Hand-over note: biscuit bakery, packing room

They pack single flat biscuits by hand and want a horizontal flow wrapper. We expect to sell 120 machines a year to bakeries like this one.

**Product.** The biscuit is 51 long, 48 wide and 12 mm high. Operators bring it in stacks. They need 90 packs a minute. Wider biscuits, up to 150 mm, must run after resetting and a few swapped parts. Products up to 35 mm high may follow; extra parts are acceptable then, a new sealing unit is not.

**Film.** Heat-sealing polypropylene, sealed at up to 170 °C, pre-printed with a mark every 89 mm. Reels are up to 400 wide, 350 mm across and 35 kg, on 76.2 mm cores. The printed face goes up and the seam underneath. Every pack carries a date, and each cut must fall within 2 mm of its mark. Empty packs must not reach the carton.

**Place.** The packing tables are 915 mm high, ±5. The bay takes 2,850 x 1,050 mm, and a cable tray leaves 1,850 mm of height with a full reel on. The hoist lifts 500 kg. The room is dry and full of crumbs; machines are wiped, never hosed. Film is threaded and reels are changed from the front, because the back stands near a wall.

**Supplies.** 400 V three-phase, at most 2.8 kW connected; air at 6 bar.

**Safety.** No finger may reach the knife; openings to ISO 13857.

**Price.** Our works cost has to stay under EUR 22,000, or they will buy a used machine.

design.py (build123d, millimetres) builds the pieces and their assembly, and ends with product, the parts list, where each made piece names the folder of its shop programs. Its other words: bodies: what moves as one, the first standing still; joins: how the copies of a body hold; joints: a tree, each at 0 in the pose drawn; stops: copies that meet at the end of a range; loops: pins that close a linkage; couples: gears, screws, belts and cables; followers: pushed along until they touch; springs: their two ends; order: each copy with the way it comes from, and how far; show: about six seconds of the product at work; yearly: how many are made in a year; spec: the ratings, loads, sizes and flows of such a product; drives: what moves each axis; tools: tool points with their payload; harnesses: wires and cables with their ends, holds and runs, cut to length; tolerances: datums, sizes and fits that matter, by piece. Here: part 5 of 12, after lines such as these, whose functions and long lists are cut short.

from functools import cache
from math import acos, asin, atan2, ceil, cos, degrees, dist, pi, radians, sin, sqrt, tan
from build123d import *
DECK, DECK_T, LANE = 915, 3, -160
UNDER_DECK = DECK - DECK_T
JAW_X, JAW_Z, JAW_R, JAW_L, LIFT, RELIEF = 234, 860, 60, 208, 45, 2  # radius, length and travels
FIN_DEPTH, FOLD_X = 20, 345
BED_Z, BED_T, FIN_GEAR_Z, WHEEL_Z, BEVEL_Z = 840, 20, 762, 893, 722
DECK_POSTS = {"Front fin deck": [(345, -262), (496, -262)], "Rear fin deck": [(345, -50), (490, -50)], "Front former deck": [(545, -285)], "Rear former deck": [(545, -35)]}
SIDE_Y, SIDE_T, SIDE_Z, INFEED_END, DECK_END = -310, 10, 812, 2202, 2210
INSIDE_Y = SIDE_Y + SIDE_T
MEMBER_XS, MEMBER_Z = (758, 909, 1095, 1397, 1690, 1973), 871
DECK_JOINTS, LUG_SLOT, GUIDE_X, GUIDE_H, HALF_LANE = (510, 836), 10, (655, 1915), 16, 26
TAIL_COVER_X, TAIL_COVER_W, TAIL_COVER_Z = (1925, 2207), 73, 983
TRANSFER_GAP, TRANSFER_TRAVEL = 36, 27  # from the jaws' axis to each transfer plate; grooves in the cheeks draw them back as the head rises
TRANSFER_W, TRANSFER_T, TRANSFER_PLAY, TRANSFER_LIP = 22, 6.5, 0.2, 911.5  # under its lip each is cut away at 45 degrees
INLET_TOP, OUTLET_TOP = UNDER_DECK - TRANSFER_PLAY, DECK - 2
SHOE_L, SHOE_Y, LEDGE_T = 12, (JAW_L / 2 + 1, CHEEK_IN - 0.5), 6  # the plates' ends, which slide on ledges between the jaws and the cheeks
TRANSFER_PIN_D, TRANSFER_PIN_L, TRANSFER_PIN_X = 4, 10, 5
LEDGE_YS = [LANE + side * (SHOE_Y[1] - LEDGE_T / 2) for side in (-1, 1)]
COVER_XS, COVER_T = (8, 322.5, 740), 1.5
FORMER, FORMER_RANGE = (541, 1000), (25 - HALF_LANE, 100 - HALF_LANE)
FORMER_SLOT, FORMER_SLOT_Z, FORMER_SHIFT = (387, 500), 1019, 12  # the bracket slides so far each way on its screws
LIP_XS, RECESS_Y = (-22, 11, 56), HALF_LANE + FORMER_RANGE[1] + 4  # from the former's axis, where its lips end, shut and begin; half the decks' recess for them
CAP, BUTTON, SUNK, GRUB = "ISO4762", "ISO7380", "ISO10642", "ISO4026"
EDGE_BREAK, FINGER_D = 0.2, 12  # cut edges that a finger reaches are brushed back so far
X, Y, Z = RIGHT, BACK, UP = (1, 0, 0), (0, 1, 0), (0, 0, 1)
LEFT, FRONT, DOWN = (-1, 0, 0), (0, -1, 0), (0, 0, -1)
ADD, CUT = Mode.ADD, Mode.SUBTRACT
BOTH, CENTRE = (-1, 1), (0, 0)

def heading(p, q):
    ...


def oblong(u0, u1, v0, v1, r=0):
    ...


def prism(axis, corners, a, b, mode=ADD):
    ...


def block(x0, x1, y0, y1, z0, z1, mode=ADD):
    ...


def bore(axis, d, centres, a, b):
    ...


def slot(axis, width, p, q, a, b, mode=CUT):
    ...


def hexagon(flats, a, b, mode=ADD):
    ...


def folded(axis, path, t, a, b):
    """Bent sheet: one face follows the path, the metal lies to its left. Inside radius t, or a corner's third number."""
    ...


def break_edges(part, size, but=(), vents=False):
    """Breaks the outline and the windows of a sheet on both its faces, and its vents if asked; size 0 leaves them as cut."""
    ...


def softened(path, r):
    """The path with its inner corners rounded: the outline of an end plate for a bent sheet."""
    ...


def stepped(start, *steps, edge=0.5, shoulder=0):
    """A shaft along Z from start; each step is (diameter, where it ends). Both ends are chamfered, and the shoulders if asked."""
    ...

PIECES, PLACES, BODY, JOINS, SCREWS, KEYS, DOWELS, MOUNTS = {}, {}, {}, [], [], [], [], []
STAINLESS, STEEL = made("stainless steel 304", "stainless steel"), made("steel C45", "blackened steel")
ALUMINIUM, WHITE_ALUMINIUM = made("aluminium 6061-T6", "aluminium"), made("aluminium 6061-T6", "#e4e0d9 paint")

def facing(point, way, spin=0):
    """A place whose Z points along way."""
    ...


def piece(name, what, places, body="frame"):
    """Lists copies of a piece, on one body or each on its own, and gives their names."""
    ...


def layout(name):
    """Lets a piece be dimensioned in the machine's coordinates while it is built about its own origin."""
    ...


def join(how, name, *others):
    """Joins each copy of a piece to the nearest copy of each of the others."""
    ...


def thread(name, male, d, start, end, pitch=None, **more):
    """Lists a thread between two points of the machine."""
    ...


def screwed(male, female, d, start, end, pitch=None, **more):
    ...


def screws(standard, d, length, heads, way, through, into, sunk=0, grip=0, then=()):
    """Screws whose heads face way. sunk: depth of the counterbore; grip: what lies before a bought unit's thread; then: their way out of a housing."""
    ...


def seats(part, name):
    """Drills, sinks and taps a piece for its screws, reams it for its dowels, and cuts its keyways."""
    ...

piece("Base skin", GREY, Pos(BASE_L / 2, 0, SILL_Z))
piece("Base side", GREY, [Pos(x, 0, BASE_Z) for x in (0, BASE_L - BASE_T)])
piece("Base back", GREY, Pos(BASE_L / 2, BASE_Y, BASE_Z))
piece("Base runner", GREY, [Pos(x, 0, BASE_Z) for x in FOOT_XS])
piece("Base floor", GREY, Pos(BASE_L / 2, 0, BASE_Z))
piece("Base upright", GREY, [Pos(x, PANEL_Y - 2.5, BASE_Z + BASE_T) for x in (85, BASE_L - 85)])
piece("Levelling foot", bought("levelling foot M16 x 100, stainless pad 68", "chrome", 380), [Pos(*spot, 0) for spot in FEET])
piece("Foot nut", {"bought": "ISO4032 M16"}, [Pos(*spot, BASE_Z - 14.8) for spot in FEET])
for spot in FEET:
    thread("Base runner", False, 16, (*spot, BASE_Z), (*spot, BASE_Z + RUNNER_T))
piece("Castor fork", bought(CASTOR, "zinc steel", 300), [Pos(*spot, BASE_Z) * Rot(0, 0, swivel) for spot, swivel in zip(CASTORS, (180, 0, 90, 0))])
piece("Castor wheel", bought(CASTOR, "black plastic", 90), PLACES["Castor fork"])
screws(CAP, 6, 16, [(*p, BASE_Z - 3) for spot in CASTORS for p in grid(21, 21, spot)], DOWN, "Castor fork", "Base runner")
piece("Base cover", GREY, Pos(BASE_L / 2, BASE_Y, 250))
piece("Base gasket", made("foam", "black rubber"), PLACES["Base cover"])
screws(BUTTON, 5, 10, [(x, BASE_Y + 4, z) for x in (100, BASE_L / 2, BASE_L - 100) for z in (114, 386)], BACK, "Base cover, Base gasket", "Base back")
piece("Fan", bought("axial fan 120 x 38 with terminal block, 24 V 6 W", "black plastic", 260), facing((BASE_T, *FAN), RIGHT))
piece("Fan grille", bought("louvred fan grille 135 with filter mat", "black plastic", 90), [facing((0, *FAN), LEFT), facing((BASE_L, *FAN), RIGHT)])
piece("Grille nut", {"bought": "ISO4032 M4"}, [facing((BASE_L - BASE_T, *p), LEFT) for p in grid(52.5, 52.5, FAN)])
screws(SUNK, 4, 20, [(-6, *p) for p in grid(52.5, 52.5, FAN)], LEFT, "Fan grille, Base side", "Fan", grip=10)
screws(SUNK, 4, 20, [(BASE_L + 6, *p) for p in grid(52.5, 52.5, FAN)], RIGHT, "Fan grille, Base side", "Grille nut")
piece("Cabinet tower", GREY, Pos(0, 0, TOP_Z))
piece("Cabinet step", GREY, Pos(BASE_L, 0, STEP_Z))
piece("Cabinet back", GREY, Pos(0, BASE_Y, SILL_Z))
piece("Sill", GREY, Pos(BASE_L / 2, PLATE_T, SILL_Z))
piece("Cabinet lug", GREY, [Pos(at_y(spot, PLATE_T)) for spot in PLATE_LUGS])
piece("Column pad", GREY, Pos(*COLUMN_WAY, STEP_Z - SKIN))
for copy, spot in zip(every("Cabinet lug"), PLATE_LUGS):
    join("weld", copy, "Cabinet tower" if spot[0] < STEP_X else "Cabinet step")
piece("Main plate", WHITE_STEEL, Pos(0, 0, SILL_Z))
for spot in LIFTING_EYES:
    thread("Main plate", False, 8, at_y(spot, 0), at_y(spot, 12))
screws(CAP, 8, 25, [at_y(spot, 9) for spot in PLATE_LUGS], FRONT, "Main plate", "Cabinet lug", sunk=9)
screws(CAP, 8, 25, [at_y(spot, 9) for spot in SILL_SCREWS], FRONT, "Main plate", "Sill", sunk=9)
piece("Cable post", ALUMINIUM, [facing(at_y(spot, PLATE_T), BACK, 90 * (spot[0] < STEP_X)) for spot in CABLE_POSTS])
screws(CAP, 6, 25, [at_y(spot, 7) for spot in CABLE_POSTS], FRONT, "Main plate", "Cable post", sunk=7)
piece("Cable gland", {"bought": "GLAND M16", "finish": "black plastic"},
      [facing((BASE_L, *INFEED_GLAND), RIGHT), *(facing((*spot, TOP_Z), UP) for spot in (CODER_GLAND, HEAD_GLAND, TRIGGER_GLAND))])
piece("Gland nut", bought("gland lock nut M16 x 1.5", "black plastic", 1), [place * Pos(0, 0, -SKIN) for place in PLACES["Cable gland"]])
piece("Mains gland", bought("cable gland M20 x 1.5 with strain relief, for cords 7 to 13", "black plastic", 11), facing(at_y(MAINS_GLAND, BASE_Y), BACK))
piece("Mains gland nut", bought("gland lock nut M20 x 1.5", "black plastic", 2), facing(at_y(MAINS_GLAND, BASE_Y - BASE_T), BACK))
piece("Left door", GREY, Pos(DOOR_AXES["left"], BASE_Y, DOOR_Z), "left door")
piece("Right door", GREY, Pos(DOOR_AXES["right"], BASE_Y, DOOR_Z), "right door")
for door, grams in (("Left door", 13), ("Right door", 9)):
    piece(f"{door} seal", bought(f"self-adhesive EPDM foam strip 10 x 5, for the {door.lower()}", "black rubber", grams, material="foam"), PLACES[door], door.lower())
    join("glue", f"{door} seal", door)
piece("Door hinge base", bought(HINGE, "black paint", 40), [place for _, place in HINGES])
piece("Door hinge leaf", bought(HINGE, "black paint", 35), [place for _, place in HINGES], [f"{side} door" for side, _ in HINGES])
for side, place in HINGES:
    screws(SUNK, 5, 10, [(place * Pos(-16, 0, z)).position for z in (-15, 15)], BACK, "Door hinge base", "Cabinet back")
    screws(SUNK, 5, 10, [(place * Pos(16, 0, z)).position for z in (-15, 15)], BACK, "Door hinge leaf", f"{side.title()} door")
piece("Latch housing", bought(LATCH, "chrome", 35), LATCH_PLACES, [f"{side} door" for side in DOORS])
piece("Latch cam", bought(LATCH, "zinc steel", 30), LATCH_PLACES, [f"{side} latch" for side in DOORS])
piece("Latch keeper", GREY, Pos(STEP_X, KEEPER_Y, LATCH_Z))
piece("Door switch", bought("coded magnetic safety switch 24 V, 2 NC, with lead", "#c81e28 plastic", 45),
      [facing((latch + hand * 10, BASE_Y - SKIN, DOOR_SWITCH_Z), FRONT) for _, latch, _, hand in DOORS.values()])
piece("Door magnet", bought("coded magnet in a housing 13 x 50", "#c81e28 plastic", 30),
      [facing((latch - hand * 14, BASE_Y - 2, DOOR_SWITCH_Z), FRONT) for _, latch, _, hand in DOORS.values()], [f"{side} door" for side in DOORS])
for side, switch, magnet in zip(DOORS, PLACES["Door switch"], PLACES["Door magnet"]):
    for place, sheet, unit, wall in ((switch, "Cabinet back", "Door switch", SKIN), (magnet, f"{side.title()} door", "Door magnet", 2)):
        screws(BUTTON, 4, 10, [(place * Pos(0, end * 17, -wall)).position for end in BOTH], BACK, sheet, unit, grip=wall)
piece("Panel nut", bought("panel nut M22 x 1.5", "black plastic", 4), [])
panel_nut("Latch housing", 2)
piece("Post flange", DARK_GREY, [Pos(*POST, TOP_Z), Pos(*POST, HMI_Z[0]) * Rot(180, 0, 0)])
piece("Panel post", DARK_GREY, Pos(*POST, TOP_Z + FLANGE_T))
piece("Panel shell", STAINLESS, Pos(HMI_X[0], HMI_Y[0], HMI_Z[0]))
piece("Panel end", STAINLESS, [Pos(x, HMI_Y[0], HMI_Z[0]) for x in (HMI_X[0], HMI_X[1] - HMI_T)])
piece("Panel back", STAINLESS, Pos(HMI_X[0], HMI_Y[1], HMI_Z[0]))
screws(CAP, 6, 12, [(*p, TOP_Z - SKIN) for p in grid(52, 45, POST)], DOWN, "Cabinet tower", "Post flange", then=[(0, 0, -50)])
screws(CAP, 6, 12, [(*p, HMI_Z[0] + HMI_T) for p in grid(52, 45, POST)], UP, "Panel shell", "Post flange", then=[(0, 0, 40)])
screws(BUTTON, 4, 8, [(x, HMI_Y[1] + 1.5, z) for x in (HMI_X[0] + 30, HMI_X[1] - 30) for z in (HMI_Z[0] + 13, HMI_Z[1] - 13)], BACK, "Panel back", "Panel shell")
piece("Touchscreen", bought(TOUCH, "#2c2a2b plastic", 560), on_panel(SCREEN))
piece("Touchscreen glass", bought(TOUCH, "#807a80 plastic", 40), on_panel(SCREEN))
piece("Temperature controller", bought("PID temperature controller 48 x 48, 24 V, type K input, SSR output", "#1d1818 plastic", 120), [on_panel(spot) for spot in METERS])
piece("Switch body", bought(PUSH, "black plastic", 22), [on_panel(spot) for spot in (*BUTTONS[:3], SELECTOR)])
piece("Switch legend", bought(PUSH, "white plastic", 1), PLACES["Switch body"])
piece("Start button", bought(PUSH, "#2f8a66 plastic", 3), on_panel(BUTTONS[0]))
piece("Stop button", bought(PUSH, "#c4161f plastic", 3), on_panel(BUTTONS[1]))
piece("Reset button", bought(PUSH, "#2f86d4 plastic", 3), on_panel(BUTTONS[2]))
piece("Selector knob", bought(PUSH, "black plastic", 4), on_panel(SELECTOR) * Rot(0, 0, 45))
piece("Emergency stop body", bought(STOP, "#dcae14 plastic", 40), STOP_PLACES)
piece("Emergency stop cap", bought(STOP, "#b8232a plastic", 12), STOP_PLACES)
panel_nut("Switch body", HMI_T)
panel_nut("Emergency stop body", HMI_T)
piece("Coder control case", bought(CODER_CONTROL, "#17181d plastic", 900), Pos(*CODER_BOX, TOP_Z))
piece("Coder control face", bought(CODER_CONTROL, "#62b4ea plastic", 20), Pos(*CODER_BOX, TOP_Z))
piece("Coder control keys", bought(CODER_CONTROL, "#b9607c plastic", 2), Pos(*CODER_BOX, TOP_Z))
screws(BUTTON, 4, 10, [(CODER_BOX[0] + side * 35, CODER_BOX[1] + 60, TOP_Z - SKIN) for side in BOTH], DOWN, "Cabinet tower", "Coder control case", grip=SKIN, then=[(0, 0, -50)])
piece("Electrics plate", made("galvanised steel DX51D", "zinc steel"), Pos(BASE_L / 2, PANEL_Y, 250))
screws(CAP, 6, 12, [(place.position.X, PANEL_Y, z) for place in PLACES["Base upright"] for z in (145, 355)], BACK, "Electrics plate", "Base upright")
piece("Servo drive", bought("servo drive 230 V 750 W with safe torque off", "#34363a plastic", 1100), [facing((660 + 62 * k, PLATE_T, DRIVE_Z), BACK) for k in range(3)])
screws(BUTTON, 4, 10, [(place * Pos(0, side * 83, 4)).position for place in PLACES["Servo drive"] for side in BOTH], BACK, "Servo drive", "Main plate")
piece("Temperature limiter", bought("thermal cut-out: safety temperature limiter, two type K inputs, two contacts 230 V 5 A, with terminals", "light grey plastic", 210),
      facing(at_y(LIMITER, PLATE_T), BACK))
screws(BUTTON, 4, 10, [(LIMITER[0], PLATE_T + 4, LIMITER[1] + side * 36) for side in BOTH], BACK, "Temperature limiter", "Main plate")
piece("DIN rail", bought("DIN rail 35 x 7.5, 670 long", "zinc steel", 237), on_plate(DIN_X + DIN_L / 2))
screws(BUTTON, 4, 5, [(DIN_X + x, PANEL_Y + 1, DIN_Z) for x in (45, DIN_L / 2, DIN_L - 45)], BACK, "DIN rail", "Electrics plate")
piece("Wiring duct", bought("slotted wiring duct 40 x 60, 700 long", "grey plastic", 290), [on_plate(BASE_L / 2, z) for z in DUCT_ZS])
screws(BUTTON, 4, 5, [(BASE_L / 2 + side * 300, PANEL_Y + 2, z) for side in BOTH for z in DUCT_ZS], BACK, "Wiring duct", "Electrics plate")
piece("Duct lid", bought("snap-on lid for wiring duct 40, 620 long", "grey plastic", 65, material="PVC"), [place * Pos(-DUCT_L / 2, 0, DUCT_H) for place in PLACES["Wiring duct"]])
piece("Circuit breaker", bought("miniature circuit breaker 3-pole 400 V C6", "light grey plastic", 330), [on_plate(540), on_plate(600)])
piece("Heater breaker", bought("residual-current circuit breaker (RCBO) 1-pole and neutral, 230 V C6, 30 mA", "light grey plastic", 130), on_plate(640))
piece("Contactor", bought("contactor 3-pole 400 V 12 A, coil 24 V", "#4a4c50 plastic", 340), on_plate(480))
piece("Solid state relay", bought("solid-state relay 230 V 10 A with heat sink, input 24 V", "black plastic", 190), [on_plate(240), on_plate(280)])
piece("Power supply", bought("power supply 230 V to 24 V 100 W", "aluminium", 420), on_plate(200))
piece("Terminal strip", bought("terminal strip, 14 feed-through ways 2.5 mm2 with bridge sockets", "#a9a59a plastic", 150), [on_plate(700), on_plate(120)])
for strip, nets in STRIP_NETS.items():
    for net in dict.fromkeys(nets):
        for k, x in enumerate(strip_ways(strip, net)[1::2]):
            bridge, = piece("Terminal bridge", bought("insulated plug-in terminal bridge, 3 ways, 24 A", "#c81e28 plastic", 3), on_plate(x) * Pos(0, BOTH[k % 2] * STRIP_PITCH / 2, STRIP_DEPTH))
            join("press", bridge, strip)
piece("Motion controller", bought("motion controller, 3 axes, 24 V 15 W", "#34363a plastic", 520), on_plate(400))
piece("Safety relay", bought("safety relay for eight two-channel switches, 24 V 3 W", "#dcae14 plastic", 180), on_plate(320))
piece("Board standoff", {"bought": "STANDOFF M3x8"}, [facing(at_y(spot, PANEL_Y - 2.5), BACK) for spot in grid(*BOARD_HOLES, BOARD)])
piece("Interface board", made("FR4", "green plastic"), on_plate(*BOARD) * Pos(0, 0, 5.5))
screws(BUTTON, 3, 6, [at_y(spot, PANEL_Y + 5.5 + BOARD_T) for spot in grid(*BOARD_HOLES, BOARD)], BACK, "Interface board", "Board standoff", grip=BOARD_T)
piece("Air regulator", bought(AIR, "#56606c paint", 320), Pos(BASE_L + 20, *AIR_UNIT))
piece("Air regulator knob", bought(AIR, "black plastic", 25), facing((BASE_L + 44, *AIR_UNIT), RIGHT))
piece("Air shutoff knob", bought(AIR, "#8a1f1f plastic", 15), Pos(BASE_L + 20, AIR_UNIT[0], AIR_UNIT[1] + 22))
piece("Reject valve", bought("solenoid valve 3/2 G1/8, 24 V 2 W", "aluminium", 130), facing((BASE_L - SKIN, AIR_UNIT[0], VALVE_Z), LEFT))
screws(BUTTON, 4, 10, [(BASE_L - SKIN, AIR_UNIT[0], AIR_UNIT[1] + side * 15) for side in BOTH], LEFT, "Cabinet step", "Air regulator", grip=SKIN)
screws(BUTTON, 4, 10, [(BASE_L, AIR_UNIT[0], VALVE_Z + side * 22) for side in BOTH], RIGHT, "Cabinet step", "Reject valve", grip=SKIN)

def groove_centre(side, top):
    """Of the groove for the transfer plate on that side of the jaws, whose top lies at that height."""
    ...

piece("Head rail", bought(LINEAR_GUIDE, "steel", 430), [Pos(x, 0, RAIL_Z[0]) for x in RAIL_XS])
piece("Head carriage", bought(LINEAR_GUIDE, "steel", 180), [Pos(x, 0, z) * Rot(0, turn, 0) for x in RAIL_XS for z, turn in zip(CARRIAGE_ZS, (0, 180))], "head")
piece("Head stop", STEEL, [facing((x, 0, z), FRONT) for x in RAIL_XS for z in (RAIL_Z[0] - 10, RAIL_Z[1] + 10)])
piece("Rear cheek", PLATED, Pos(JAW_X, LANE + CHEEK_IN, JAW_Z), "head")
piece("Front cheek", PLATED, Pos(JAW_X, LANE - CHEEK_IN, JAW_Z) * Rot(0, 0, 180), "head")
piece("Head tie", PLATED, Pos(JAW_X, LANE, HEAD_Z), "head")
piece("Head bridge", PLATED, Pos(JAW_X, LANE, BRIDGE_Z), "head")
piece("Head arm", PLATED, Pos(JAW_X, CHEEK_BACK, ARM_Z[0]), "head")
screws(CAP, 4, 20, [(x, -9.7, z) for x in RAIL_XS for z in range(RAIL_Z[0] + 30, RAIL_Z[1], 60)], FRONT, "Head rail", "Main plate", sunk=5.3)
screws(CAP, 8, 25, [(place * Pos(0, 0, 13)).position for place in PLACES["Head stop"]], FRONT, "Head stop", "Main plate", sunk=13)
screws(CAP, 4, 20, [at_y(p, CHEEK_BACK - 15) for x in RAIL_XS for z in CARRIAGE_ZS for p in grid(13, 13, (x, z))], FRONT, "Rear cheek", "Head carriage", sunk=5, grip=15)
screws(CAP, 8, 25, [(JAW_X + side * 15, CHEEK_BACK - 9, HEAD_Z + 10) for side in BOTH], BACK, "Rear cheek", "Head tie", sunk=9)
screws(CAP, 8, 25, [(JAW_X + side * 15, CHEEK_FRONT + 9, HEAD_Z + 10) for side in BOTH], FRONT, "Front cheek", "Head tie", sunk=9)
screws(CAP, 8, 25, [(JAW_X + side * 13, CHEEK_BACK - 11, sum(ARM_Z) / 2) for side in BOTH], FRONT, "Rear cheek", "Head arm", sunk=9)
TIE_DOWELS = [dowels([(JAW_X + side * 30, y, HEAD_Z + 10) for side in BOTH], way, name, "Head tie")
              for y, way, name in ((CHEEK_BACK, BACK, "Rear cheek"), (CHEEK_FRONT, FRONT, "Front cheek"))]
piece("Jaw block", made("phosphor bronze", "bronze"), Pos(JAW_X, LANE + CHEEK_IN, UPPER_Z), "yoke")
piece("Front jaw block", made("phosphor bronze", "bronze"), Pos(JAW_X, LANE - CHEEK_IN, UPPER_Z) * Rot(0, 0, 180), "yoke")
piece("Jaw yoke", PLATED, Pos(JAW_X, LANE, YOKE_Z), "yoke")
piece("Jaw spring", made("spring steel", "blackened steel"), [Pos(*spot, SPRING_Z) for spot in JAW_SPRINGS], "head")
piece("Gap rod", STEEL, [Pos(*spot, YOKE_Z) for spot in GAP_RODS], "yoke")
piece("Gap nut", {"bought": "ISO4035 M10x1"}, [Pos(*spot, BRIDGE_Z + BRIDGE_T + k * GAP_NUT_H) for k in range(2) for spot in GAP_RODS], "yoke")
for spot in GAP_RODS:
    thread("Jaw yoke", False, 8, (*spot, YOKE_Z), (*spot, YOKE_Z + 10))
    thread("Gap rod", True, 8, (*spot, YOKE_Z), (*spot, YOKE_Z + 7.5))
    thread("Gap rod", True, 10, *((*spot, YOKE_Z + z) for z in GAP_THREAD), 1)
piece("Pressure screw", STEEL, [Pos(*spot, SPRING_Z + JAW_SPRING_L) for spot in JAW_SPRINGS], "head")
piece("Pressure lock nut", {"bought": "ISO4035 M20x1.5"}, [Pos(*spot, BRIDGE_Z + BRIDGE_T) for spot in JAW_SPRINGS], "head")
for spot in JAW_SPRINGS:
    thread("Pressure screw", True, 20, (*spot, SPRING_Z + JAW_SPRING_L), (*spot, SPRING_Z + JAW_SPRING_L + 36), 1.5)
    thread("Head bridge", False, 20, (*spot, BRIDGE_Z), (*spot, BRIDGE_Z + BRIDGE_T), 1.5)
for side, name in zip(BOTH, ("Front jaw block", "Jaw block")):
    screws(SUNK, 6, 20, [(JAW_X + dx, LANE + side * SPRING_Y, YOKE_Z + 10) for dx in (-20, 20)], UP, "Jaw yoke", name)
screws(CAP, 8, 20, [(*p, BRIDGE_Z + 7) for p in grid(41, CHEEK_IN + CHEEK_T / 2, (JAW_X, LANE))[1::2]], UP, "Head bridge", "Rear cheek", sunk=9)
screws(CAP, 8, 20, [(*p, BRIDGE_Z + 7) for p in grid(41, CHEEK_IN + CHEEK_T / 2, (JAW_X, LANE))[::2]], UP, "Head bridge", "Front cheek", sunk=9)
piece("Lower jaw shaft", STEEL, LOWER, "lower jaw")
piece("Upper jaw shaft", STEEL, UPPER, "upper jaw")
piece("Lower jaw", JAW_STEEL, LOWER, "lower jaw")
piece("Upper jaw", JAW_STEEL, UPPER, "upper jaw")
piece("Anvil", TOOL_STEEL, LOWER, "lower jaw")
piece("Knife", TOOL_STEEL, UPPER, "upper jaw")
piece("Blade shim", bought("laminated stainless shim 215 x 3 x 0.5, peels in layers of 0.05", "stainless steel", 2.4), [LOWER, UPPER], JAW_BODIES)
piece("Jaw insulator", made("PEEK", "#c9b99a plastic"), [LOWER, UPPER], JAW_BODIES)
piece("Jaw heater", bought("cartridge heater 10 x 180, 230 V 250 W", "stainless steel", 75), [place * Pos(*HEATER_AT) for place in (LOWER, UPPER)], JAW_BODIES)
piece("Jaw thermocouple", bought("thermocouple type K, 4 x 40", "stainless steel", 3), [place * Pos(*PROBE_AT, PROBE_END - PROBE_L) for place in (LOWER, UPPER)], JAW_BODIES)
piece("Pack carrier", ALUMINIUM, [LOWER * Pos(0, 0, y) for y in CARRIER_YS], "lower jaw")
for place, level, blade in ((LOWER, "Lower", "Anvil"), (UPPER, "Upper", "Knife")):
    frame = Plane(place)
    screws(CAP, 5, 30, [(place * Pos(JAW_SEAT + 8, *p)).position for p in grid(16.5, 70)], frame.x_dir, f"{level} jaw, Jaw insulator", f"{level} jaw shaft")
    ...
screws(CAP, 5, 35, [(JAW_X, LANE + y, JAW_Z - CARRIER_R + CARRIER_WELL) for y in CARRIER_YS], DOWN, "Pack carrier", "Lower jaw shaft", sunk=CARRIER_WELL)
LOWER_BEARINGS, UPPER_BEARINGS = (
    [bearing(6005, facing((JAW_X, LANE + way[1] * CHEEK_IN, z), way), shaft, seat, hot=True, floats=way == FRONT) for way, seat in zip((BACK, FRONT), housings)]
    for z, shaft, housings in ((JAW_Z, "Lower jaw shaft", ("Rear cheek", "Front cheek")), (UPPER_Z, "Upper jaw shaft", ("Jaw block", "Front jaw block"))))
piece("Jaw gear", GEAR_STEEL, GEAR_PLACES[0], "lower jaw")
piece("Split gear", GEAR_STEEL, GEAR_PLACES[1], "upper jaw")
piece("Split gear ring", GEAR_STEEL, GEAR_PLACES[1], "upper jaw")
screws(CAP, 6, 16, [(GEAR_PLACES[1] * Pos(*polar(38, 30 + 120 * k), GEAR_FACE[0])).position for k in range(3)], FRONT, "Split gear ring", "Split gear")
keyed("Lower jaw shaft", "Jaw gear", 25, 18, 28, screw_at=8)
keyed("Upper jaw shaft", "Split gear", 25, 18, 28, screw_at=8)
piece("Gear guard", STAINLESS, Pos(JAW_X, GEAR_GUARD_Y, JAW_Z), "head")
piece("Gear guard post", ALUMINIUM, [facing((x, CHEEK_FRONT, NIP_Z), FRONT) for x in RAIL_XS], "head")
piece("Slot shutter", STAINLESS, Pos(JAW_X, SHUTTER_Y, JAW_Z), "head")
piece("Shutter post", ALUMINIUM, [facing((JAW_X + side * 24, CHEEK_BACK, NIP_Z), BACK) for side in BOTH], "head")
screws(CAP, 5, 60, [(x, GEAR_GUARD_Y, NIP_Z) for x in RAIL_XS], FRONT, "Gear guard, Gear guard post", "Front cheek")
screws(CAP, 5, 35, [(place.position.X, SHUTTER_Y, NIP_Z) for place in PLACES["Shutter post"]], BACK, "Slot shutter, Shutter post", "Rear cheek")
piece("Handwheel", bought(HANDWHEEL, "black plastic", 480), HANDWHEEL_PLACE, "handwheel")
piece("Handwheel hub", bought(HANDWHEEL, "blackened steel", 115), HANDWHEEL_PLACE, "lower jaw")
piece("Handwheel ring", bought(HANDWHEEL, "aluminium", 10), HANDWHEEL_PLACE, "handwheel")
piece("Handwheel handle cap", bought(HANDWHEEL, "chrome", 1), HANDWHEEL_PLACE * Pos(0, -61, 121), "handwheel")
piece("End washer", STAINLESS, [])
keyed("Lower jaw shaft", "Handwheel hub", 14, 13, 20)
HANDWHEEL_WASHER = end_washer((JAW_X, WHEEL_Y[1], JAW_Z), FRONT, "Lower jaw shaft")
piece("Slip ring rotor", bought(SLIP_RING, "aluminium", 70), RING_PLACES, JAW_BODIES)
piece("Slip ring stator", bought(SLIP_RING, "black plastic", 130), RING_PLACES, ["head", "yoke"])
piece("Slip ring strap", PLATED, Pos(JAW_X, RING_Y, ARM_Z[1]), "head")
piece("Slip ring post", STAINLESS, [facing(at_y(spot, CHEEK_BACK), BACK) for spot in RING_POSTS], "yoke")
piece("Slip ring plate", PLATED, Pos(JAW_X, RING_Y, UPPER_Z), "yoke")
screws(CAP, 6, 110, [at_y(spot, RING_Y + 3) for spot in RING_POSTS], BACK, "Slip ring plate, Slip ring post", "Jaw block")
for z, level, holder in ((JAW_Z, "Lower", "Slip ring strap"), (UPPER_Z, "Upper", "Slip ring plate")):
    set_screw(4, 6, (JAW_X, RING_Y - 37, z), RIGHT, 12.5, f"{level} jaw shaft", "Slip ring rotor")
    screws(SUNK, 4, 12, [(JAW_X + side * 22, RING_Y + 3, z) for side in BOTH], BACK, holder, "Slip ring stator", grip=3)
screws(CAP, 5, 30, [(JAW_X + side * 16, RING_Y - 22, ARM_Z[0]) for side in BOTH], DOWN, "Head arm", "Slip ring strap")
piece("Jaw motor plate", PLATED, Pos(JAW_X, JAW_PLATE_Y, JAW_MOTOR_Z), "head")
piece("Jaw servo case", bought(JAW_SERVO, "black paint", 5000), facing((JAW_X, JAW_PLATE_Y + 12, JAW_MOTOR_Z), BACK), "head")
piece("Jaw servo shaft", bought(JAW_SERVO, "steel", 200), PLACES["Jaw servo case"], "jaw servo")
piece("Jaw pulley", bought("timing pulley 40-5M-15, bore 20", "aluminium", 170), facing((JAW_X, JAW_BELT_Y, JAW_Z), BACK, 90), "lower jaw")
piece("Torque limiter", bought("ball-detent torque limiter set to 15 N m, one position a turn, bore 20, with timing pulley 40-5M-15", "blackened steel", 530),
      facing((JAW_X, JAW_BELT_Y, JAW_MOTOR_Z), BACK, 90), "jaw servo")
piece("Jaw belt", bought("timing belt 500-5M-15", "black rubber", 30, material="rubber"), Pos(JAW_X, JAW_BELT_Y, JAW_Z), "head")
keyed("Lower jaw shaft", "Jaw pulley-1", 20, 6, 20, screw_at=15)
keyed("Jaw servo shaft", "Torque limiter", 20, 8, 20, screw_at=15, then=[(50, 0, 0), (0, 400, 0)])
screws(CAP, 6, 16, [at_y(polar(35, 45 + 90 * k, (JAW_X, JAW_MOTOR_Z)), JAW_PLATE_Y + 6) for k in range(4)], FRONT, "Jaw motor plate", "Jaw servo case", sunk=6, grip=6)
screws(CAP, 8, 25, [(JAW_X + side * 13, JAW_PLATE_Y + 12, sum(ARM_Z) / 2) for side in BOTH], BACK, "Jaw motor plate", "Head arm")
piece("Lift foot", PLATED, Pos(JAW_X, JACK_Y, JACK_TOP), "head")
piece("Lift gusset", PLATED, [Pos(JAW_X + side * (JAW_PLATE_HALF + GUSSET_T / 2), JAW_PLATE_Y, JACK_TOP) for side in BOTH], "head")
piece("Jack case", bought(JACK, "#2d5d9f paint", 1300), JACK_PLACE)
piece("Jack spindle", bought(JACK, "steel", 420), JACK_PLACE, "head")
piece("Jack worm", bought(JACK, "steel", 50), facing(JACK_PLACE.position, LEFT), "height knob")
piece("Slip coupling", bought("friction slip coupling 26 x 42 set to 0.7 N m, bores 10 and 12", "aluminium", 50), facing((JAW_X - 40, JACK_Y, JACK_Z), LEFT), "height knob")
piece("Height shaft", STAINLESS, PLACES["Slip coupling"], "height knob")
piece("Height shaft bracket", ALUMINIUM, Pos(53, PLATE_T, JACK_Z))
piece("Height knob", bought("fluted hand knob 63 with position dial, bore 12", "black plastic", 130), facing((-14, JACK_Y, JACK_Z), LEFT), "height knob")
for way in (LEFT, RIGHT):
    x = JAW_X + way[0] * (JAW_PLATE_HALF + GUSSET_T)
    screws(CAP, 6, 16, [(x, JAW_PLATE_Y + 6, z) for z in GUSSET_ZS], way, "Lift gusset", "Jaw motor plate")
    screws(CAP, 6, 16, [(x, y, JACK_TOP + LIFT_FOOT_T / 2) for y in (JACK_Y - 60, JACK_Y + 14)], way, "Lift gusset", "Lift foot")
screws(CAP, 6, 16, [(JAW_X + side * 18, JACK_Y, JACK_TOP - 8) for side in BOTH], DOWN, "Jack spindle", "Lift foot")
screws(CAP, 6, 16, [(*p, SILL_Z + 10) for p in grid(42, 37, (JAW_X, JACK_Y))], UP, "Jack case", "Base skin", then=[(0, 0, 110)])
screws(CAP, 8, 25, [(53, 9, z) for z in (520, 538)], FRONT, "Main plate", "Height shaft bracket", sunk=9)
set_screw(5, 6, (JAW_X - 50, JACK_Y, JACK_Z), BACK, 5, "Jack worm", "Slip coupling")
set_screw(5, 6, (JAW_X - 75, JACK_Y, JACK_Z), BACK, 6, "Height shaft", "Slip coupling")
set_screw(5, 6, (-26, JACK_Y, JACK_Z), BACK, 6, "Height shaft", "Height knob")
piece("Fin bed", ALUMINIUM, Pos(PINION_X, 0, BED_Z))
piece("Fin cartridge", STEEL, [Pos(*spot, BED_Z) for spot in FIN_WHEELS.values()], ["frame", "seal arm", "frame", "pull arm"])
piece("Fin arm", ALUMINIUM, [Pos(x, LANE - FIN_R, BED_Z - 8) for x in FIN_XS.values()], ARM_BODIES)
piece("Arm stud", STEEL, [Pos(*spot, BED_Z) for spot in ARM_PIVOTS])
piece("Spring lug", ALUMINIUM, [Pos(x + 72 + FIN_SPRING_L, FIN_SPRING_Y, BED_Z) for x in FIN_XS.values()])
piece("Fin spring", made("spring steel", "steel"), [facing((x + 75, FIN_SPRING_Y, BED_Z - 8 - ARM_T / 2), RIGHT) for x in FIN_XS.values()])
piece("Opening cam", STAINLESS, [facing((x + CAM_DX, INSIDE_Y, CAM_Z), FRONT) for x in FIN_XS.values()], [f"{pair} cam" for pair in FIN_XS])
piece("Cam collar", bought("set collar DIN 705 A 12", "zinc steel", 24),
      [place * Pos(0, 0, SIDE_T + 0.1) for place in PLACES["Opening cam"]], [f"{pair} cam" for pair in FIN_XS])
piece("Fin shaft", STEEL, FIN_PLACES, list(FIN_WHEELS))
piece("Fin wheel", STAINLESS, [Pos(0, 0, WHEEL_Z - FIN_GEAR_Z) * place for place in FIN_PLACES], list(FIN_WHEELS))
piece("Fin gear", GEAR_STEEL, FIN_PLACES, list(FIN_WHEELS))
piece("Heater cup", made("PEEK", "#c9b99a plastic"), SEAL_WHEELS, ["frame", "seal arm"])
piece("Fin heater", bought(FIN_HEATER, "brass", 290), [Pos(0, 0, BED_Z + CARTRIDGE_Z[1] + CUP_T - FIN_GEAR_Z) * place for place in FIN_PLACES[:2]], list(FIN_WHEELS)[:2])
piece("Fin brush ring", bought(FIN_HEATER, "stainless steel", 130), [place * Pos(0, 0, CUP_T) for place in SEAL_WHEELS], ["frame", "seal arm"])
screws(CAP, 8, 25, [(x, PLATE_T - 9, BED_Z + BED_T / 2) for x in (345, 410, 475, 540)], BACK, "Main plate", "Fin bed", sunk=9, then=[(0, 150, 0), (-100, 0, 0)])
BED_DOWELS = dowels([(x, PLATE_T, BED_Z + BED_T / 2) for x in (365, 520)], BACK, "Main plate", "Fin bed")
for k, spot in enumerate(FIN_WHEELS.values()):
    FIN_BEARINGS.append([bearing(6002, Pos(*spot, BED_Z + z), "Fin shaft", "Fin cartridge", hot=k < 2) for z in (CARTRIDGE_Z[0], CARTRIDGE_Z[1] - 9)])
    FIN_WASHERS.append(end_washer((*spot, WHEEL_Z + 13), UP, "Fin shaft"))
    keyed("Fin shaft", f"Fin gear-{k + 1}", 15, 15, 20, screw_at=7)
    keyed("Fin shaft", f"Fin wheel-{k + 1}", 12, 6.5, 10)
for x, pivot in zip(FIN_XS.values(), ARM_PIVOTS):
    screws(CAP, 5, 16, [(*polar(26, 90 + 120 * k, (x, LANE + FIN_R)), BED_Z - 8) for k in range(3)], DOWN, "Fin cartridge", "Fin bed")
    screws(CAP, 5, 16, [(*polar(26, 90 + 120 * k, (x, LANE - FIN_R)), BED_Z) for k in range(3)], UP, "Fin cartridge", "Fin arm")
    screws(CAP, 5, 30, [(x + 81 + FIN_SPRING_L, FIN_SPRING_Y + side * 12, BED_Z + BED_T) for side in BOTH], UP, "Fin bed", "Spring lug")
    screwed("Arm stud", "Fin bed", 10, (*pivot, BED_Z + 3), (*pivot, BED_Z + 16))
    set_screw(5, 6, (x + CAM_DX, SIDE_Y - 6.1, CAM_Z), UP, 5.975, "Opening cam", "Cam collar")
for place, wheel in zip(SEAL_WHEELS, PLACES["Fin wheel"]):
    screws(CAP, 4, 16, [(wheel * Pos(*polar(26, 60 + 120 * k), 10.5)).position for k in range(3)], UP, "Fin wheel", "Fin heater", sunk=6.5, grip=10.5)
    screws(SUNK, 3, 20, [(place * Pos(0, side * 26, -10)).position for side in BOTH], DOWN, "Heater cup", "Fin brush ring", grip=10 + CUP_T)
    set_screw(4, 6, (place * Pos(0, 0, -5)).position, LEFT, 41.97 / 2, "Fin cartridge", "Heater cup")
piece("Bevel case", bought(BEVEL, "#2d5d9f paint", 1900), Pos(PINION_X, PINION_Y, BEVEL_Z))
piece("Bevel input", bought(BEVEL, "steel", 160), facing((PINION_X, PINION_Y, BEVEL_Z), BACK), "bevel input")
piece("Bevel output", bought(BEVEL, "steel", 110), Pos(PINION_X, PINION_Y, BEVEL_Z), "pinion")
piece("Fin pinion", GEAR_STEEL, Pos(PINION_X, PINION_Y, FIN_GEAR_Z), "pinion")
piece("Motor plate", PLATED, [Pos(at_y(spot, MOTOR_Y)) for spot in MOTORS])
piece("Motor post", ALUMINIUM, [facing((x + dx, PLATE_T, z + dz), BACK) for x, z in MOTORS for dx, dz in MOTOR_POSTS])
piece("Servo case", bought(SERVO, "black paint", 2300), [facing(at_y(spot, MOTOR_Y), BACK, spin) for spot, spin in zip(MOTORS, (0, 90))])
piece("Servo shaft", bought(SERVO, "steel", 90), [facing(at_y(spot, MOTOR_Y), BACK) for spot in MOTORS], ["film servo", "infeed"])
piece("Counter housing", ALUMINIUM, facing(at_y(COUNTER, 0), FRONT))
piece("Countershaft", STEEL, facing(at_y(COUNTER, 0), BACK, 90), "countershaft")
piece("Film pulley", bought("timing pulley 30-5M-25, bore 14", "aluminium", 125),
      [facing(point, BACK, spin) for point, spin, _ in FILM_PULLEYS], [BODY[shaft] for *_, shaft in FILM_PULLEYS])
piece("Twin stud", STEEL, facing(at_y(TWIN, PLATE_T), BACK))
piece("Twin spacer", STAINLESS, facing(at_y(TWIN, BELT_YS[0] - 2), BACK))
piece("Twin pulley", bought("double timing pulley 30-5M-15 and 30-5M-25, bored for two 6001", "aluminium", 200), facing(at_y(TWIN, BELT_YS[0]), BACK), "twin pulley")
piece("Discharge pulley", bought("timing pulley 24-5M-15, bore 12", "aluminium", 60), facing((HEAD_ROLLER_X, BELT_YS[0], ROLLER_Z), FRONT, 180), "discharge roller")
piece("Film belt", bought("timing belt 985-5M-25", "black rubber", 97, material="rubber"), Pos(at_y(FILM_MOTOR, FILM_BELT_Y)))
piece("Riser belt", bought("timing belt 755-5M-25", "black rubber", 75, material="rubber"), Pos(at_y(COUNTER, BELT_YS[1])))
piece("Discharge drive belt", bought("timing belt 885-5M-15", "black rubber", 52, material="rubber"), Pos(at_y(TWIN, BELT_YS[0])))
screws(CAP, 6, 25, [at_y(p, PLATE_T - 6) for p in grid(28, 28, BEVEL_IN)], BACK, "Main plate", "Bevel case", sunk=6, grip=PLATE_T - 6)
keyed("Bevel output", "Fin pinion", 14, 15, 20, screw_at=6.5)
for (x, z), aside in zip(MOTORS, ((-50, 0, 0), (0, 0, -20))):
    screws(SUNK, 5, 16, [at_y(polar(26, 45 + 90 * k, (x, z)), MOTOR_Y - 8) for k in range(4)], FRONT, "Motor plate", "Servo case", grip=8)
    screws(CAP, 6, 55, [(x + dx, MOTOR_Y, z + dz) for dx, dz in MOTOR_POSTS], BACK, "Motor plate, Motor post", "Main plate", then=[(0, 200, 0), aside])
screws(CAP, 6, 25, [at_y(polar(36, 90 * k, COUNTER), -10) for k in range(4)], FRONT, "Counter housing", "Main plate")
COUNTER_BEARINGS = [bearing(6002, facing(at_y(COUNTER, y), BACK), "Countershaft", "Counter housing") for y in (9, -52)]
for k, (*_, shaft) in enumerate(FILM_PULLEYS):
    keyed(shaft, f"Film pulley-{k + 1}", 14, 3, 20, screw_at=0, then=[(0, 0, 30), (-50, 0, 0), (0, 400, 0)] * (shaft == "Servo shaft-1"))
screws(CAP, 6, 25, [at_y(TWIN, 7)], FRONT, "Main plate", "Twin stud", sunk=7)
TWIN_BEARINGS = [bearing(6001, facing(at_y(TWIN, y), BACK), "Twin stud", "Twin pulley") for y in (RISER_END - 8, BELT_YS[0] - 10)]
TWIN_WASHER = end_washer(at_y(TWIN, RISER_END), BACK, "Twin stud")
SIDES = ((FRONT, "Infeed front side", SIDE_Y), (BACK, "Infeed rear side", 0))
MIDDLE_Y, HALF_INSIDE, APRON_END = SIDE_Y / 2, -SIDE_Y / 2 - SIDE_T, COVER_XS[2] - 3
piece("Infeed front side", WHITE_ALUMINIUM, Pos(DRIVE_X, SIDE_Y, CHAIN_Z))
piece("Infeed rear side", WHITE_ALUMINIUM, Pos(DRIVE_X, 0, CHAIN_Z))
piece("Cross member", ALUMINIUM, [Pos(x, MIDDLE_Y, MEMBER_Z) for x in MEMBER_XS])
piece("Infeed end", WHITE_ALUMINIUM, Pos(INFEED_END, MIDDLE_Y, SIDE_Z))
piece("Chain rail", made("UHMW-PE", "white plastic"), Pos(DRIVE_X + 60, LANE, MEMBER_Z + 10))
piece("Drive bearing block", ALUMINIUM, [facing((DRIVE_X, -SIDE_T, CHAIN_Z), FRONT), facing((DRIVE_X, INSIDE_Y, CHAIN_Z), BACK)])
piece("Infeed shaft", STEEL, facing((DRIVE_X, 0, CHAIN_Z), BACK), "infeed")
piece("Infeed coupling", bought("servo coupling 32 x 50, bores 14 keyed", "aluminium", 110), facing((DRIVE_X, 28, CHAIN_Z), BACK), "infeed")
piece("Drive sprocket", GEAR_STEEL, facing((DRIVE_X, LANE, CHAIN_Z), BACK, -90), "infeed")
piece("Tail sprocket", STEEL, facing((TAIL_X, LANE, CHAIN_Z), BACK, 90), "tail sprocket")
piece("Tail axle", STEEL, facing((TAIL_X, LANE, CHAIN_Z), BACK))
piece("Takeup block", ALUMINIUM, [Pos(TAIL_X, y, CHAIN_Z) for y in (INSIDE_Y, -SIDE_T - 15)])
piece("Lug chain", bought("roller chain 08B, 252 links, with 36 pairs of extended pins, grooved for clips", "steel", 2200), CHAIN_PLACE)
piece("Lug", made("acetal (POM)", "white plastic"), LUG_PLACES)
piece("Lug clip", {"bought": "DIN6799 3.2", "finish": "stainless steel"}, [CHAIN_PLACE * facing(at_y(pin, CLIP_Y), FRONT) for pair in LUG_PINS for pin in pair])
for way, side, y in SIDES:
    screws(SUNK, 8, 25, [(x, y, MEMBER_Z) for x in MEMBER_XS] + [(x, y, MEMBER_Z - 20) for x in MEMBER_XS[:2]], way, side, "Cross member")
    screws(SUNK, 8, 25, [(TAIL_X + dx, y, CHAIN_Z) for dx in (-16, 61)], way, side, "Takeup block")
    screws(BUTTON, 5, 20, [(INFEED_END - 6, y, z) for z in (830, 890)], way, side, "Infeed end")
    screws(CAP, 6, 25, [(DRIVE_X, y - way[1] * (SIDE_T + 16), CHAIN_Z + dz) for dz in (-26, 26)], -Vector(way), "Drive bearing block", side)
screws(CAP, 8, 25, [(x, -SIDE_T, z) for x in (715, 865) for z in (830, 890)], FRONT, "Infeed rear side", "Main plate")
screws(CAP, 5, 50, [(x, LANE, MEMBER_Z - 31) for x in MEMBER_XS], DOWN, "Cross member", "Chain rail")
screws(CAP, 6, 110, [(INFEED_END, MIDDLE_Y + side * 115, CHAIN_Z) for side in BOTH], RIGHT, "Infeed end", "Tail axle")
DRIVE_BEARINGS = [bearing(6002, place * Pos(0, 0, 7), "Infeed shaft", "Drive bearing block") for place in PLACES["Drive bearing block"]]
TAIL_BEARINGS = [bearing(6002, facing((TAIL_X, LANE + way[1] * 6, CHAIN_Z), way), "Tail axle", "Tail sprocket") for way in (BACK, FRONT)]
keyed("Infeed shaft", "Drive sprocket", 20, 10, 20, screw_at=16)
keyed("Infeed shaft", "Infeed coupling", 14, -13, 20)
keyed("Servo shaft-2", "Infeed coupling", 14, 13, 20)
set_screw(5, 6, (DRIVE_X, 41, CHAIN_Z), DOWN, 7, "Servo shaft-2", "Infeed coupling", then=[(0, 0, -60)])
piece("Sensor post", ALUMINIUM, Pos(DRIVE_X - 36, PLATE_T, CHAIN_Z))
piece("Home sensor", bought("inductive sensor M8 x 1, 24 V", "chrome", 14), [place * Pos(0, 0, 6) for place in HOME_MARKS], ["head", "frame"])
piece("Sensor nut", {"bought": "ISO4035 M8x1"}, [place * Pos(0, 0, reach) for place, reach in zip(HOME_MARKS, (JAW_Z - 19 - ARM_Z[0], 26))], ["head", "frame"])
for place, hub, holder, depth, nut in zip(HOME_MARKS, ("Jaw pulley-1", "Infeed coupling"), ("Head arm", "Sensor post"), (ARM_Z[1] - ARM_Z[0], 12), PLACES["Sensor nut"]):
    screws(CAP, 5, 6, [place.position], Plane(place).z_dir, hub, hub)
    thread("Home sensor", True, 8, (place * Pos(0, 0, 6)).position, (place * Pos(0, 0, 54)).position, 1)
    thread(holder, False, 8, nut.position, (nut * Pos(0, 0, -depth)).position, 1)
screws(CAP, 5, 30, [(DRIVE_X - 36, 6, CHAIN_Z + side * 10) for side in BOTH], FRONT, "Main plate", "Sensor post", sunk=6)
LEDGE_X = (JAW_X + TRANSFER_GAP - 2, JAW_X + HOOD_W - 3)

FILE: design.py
def fin_deck(side, edge):
    """One half of the deck over the fin wheels; the fin runs between the halves, and is laid flat where their slot veers aside. A horn holds the inlet plate down on its ledge."""
    end, inner, outer = JAW_X + 64, LANE + side * (SHOE_Y[1] - LEDGE_T), LANE + side * SHOE_Y[1]
    prism(Z, [(end, LANE + FIN_DEPTH + side * 1.5), (FOLD_X, LANE + side * 1.5), (DECK_JOINTS[0] - 14, LANE + side * 1.5), (DECK_JOINTS[0] - 3, LANE + side * 5), (DECK_JOINTS[0] - 3, edge), (326, edge),
              (326, LANE + side * 100, 3), (LEDGE_X[1], LANE + side * 100, 3), (LEDGE_X[1], outer), (LEDGE_X[0], outer), (LEDGE_X[0], inner), (end, inner, 1)], UNDER_DECK, DECK)


def transfer_plate():
    """A bar with its lip at the origin and a shoe at each end, bored for the pin that runs in the cheek's groove."""
    half = [(0, SHOE_Y[1]), (SHOE_L, SHOE_Y[1]), (SHOE_L, SHOE_Y[0] - 5, 4.5), (TRANSFER_W, SHOE_Y[0] - 5)]
    prism(Z, half + [(x, -y, *rest) for x, y, *rest in half[::-1]], -TRANSFER_T, 0)
    for side in BOTH:
        bore(Y, TRANSFER_PIN_D + 0.1, (TRANSFER_PIN_X, -TRANSFER_T / 2), side * (SHOE_Y[0] + 1), side * SHOE_Y[1])


def undercut(top):
    """The edges of the slope under a transfer plate's lip."""
    return (0, TRANSFER_LIP - top), (TRANSFER_T + TRANSFER_LIP - top, -TRANSFER_T)


def former_deck(side, edge):
    """Cut back round the wings' lips, which lie level with it; a tongue bears the item into their V."""
    start, end, recess = DECK_JOINTS[0] + 3, DECK_JOINTS[1] - 0.5, FORMER[0] + LIP_XS[2] + FORMER_SHIFT + 3
    prism(Z, [(recess - 12, LANE + side * LUG_SLOT), (end, LANE + side * LUG_SLOT), (end, edge), (start, edge), (start, LANE + side * RECESS_Y), (recess, LANE + side * RECESS_Y, 2),
              (recess, LANE + side * (HALF_LANE - 3), 2), (recess - 12, LANE + side * (HALF_LANE - 9))], UNDER_DECK, DECK)


def make_front_fin_deck():
    with BuildPart() as part:
        with layout("Front fin deck"):
            fin_deck(-1, SIDE_Y - 6)
        seats(part, "Front fin deck")
    return part.part


piece("Front fin deck", STAINLESS, Pos(DECK_JOINTS[0], LANE, DECK))


def make_rear_fin_deck():
    with BuildPart() as part:
        with layout("Rear fin deck"):
            fin_deck(1, -1)
        seats(part, "Rear fin deck")
    return part.part


piece("Rear fin deck", STAINLESS, Pos(DECK_JOINTS[0], LANE, DECK))


def make_inlet_ledge():
    with BuildPart() as part:
        reach, root, floor = LEDGE_X[1] - LEDGE_X[0], 3 + SHOE_L + TRANSFER_TRAVEL, -TRANSFER_T - TRANSFER_PLAY
        prism(Y, [(0, floor - 4), (reach, floor - 6), (reach, 0), (root, 0), (root, floor), (0, floor)], -LEDGE_T / 2, LEDGE_T / 2)
    return part.part


piece("Inlet ledge", STAINLESS, [Pos(LEDGE_X[0], y, UNDER_DECK) for y in LEDGE_YS])
join("weld", "Inlet ledge-1", "Front fin deck")
join("weld", "Inlet ledge-2", "Rear fin deck")


def make_inlet_plate():
    # Bridges from the fin deck to the jaws, and slides back under the deck
    with BuildPart() as part:
        transfer_plate()
        prism(Y, [*undercut(INLET_TOP), (0, -TRANSFER_T)], -SHOE_Y[0], SHOE_Y[0], CUT)
    return part.part


piece("Inlet plate", STAINLESS, Pos(JAW_X + TRANSFER_GAP, LANE, INLET_TOP), "inlet plate")
OUTLET_SLOPE = (2, 0), (TRANSFER_W, 0.5 - TRANSFER_T)


def make_outlet_plate():
    # The cut pack tips over its ridge on to the belt's nose; the plate slides back over the belt
    with BuildPart() as part:
        transfer_plate()
        prism(Y, [*undercut(OUTLET_TOP), (0, -TRANSFER_T)], -SHOE_Y[0], SHOE_Y[0], CUT)
        prism(Y, [*OUTLET_SLOPE, (TRANSFER_W, 0)], -SHOE_Y[0], SHOE_Y[0], CUT)
    return part.part


piece("Outlet plate", STAINLESS, Pos(JAW_X - TRANSFER_GAP, LANE, OUTLET_TOP) * Rot(0, 0, 180), "outlet plate")


def make_transfer_pin():
    with BuildPart() as part:
        stepped(0, (TRANSFER_PIN_D, TRANSFER_PIN_L), edge=0.4)
    return part.part


PIN_TRACKS = []  # each pin turns in its plate and runs round the centre of its groove
for plate, side, top in (("inlet", 1, INLET_TOP), ("outlet", -1, OUTLET_TOP)):
    for end, way in (("rear", BACK), ("front", FRONT)):
        (x, z), y = groove_centre(side, top), LANE + way[1] * (SHOE_Y[0] + 1)
        spot = (JAW_X + side * (TRANSFER_GAP + TRANSFER_PIN_X), y, top - TRANSFER_T / 2)
        piece("Transfer pin", {"bought": f"ISO2338 {TRANSFER_PIN_D}x{TRANSFER_PIN_L}"}, facing(spot, way), f"{plate} {end} pin")
        PIN_TRACKS.append((f"{plate} {end} pin", f"{plate} plate", spot, (JAW_X + x, y, z)))


def make_front_former_deck(edge=EDGE_BREAK):
    with BuildPart() as part:
        with layout("Front former deck"):
            former_deck(-1, SIDE_Y - 6)
        break_edges(part, edge)
        seats(part, "Front former deck")
    return part.part


piece("Front former deck", STAINLESS, Pos(DECK_JOINTS[0], LANE, DECK))


def make_rear_former_deck(edge=EDGE_BREAK):
    with BuildPart() as part:
        with layout("Rear former deck"):
            former_deck(1, -1)
        break_edges(part, edge)
        seats(part, "Rear former deck")
    return part.part


piece("Rear former deck", STAINLESS, Pos(DECK_JOINTS[0], LANE, DECK))


def make_former_floor():
    # Closes the recess under the wings; the film's edges slide in over it
    with BuildPart() as part:
        prism(Z, [(3, 5), (50, LUG_SLOT), (120, LUG_SLOT), (120, RECESS_Y + 12, 3), (3, RECESS_Y + 12)], -COVER_T / 2, COVER_T / 2)
    return part.part


piece("Former floor", STAINLESS, [Pos(DECK_JOINTS[0], LANE, UNDER_DECK - COVER_T / 2) * Rot(turn, 0, 0) for turn in (180, 0)])
join("weld", "Former floor-1", "Front former deck")
join("weld", "Former floor-2", "Rear former deck")
GUIDE_SLOTS, GUIDE_SLOT = (-420, 0, 420), (12, 37)
GUIDE_ROWS = [HALF_LANE + FORMER_RANGE[0] + GUIDE_SLOT[1] + k * (GUIDE_SLOT[1] - GUIDE_SLOT[0]) for k in range(3)]  # of tapped holes: the lane opens as far as the former


def guide_holes(side, rows):
    return [(sum(GUIDE_X) / 2 + x, LANE + side * y) for x in GUIDE_SLOTS for y in rows]


def make_front_deck(edge=EDGE_BREAK):
    with BuildPart() as part:
        with layout("Front deck"):
            folded(X, [(LANE - LUG_SLOT, DECK), (SIDE_Y - 6, DECK), (SIDE_Y - 6, DECK - 18)], DECK_T, DECK_JOINTS[1], DECK_END)
            bore(Z, 5, guide_holes(-1, GUIDE_ROWS[1:]), UNDER_DECK, DECK)
        break_edges(part, edge)
        seats(part, "Front deck")
    return part.part


piece("Front deck", STAINLESS, Pos(DECK_JOINTS[1], LANE, DECK))


def make_rear_deck(edge=EDGE_BREAK):
    with BuildPart() as part:
        with layout("Rear deck"):
            block(DECK_JOINTS[1], DECK_END, LANE + LUG_SLOT, -1, UNDER_DECK, DECK)
            bore(Z, 5, guide_holes(1, GUIDE_ROWS[1:]), UNDER_DECK, DECK)
        break_edges(part, edge)
        seats(part, "Rear deck")
    return part.part


piece("Rear deck", STAINLESS, Pos(DECK_JOINTS[1], LANE, DECK))


def make_deck_post():
    with BuildPart() as part:
        stepped(-16, (8, -2.5), (6.2, 1), edge=0.8)
        hexagon(13, 0, UNDER_DECK - BED_Z - BED_T)
        seats(part, "Deck post")
    return part.part


piece("Deck post", ALUMINIUM, [Pos(*spot, BED_Z + BED_T) for spots in DECK_POSTS.values() for spot in spots])
for deck, spots in DECK_POSTS.items():
    screws(SUNK, 4, 12, [(*spot, DECK) for spot in spots], UP, deck, "Deck post")
    for spot in spots:
        screwed("Deck post", "Fin bed", 8, (*spot, BED_Z + BED_T - 2.5), (*spot, BED_Z + BED_T - 16))
for side, name in zip(BOTH, ("Front", "Rear")):
    screws(SUNK, 4, 12, [(MEMBER_XS[0], LANE + side * 110, DECK)], UP, f"{name} former deck", "Cross member")
    screws(SUNK, 4, 12, [(x, LANE + side * 110, DECK) for x in MEMBER_XS[1::2]], UP, f"{name} deck", "Cross member")


def make_side_guide(edge=EDGE_BREAK):
    with BuildPart() as part:
        folded(X, [(0, GUIDE_H), (0, 0), (GUIDE_SLOT[1] + 7, 0)], 2, (GUIDE_X[0] - GUIDE_X[1]) / 2, (GUIDE_X[1] - GUIDE_X[0]) / 2)
        for x in GUIDE_SLOTS:
            slot(Z, 6, *((x, y) for y in GUIDE_SLOT), 0, 2)
        break_edges(part, edge)
        seats(part, "Side guide")
    return part.part


piece("Side guide", STAINLESS, [Pos(sum(GUIDE_X) / 2, LANE, DECK) * Rot(0, 0, turn) * Pos(0, HALF_LANE, 0) for turn in (180, 0)])
TAIL_COVER = [(TAIL_COVER_X[1], DECK), (TAIL_COVER_X[1], 937), (2158, TAIL_COVER_Z), (TAIL_COVER_X[0], TAIL_COVER_Z)]


def make_tail_cover_top():
    with BuildPart() as part:
        with layout("Tail cover top"):
            folded(Y, TAIL_COVER, 2, LANE - TAIL_COVER_W + 2, LANE + TAIL_COVER_W - 2)
    return part.part


piece("Tail cover top", STAINLESS, Pos(TAIL_COVER_X[0], LANE, DECK))


def make_tail_cover_side():
    with BuildPart() as part:
        with layout("Tail cover side"):
            prism(Y, [*softened(TAIL_COVER, 4), (TAIL_COVER_X[0], DECK)], LANE - TAIL_COVER_W, LANE - TAIL_COVER_W + 2)
    return part.part


piece("Tail cover side", STAINLESS, [Pos(TAIL_COVER_X[0], y, DECK) for y in (LANE - TAIL_COVER_W, LANE + TAIL_COVER_W - 2)])


def make_tail_cover_arch():
    with BuildPart() as part:
        block(0, 10, 2 - TAIL_COVER_W, TAIL_COVER_W - 2, 0, TAIL_COVER_Z - DECK - 2)
        prism(X, oblong(-46, 46, -5, TAIL_COVER_Z - DECK - 9, 3), 0, 10, CUT)
        seats(part, "Tail cover arch")
    return part.part


piece("Tail cover arch", STAINLESS, [Pos(x, LANE, DECK) for x in (TAIL_COVER_X[0], 2140)])
join("weld", "Tail cover side", "Tail cover top")
join("weld", "Tail cover arch", "Tail cover top")
for side, deck in zip(BOTH, ("Front deck", "Rear deck")):
    screws(BUTTON, 5, 10, [(*spot, DECK + 2) for spot in guide_holes(side, GUIDE_ROWS[:1])], UP, "Side guide", deck)
    for spot in guide_holes(side, GUIDE_ROWS[1:]):
        thread(deck, False, 5, (*spot, DECK), (*spot, UNDER_DECK))
    screws(BUTTON, 5, 10, [(place * Pos(5, side * 58, -DECK_T)).position for place in PLACES["Tail cover arch"]], DOWN, deck, "Tail cover arch")
TROUGH = [(SIDE_Y + 14, SIDE_Z - COVER_T), (-245, 725), (SIDE_Y + 245, 725), (-14, SIDE_Z - COVER_T)]
TROUGH_END, TROUGH_RAKE, VENT_PITCH, VENTS = Pos(INFEED_END - 6, 0, SIDE_Z), 24, 12.5, ((760, 31), (1685, 38))  # first column, columns


def vent(width, length, edge):
    """What a punched vent, with the breaks of its rims, takes out of a cover that lies on the XY plane."""
    with BuildPart(mode=Mode.PRIVATE) as hole:
        for axis, size, mode in ((Y, width, ADD), (X, length, Mode.INTERSECT)):
            wall = [(size / 2 + edge + 1, -1), (size / 2, edge), (size / 2, COVER_T - edge), (size / 2 + edge + 1, COVER_T + 1)]
            prism(axis, wall + [(-u, z) for u, z in wall[::-1]], -width - length, width + length, mode)
    return hole.part


def make_chain_guard(edge=EDGE_BREAK):
    hole = vent(7, 9, edge)
    with BuildPart() as part:
        with layout("Chain guard"):
            folded(X, [(SIDE_Y, SIDE_Z - COVER_T), *TROUGH, (-0.5, SIDE_Z - COVER_T)], COVER_T, 688, INFEED_END)
            brim, floor = SIDE_Z - 2.5, TROUGH[1][1]
            high, low = (TROUGH_END.position.X - (SIDE_Z - z) * tan(radians(TROUGH_RAKE)) for z in (brim, floor))
            prism(Y, [(high, SIDE_Z), (high, brim), (low, floor + COVER_T), (low, floor), (INFEED_END, floor), (INFEED_END, SIDE_Z)], SIDE_Y, 0, CUT)
        underside = [face for face in part.faces() if face.normal_at().Z < -0.1 and abs(face.normal_at().X) < 0.1]
        add(Solid.thicken(Shell(underside), -COVER_T), mode=Mode.REPLACE)  # the raked edges are square to the sheet, and to its bends
        with layout("Chain guard"):
            block(688, APRON_END + 7, SIDE_Y, INSIDE_Y + 1, SIDE_Z - 5, SIDE_Z, CUT)
        break_edges(part, edge, but=part.edges().filter_by_position(Axis.X, low - APRON_END - 1, high))  # the raked end is welded
        with layout("Chain guard"):
            for first, columns in VENTS:
                with Locations(Pos(first + VENT_PITCH * (columns - 1) / 2, *TROUGH[0]) * Rot(heading(*TROUGH[:2]), 0, 0) * Pos(0, 50, 0)), GridLocations(VENT_PITCH, 12, columns, 5):
                    add(hole, mode=CUT)
        seats(part, "Chain guard")
    return part.part


piece("Chain guard", STAINLESS, Pos(APRON_END, MIDDLE_Y, SIDE_Z))


def make_chain_guard_end(edge=EDGE_BREAK):
    with BuildPart() as part:
        prism(X, softened([(y, (z - SIDE_Z) / cos(radians(TROUGH_RAKE))) for y, z in TROUGH], 3), 0, COVER_T)
        break_edges(part, edge)
    return part.part


piece("Chain guard end", STAINLESS, TROUGH_END * Rot(0, TROUGH_RAKE, 0))
join("weld", "Chain guard end", "Chain guard")
for way, side, y in SIDES:
    screws(BUTTON, 4, 10, [(x, y - way[1] * 5, SIDE_Z - COVER_T) for x in (930, 1330, 1730, 2130)], DOWN, "Chain guard", side)
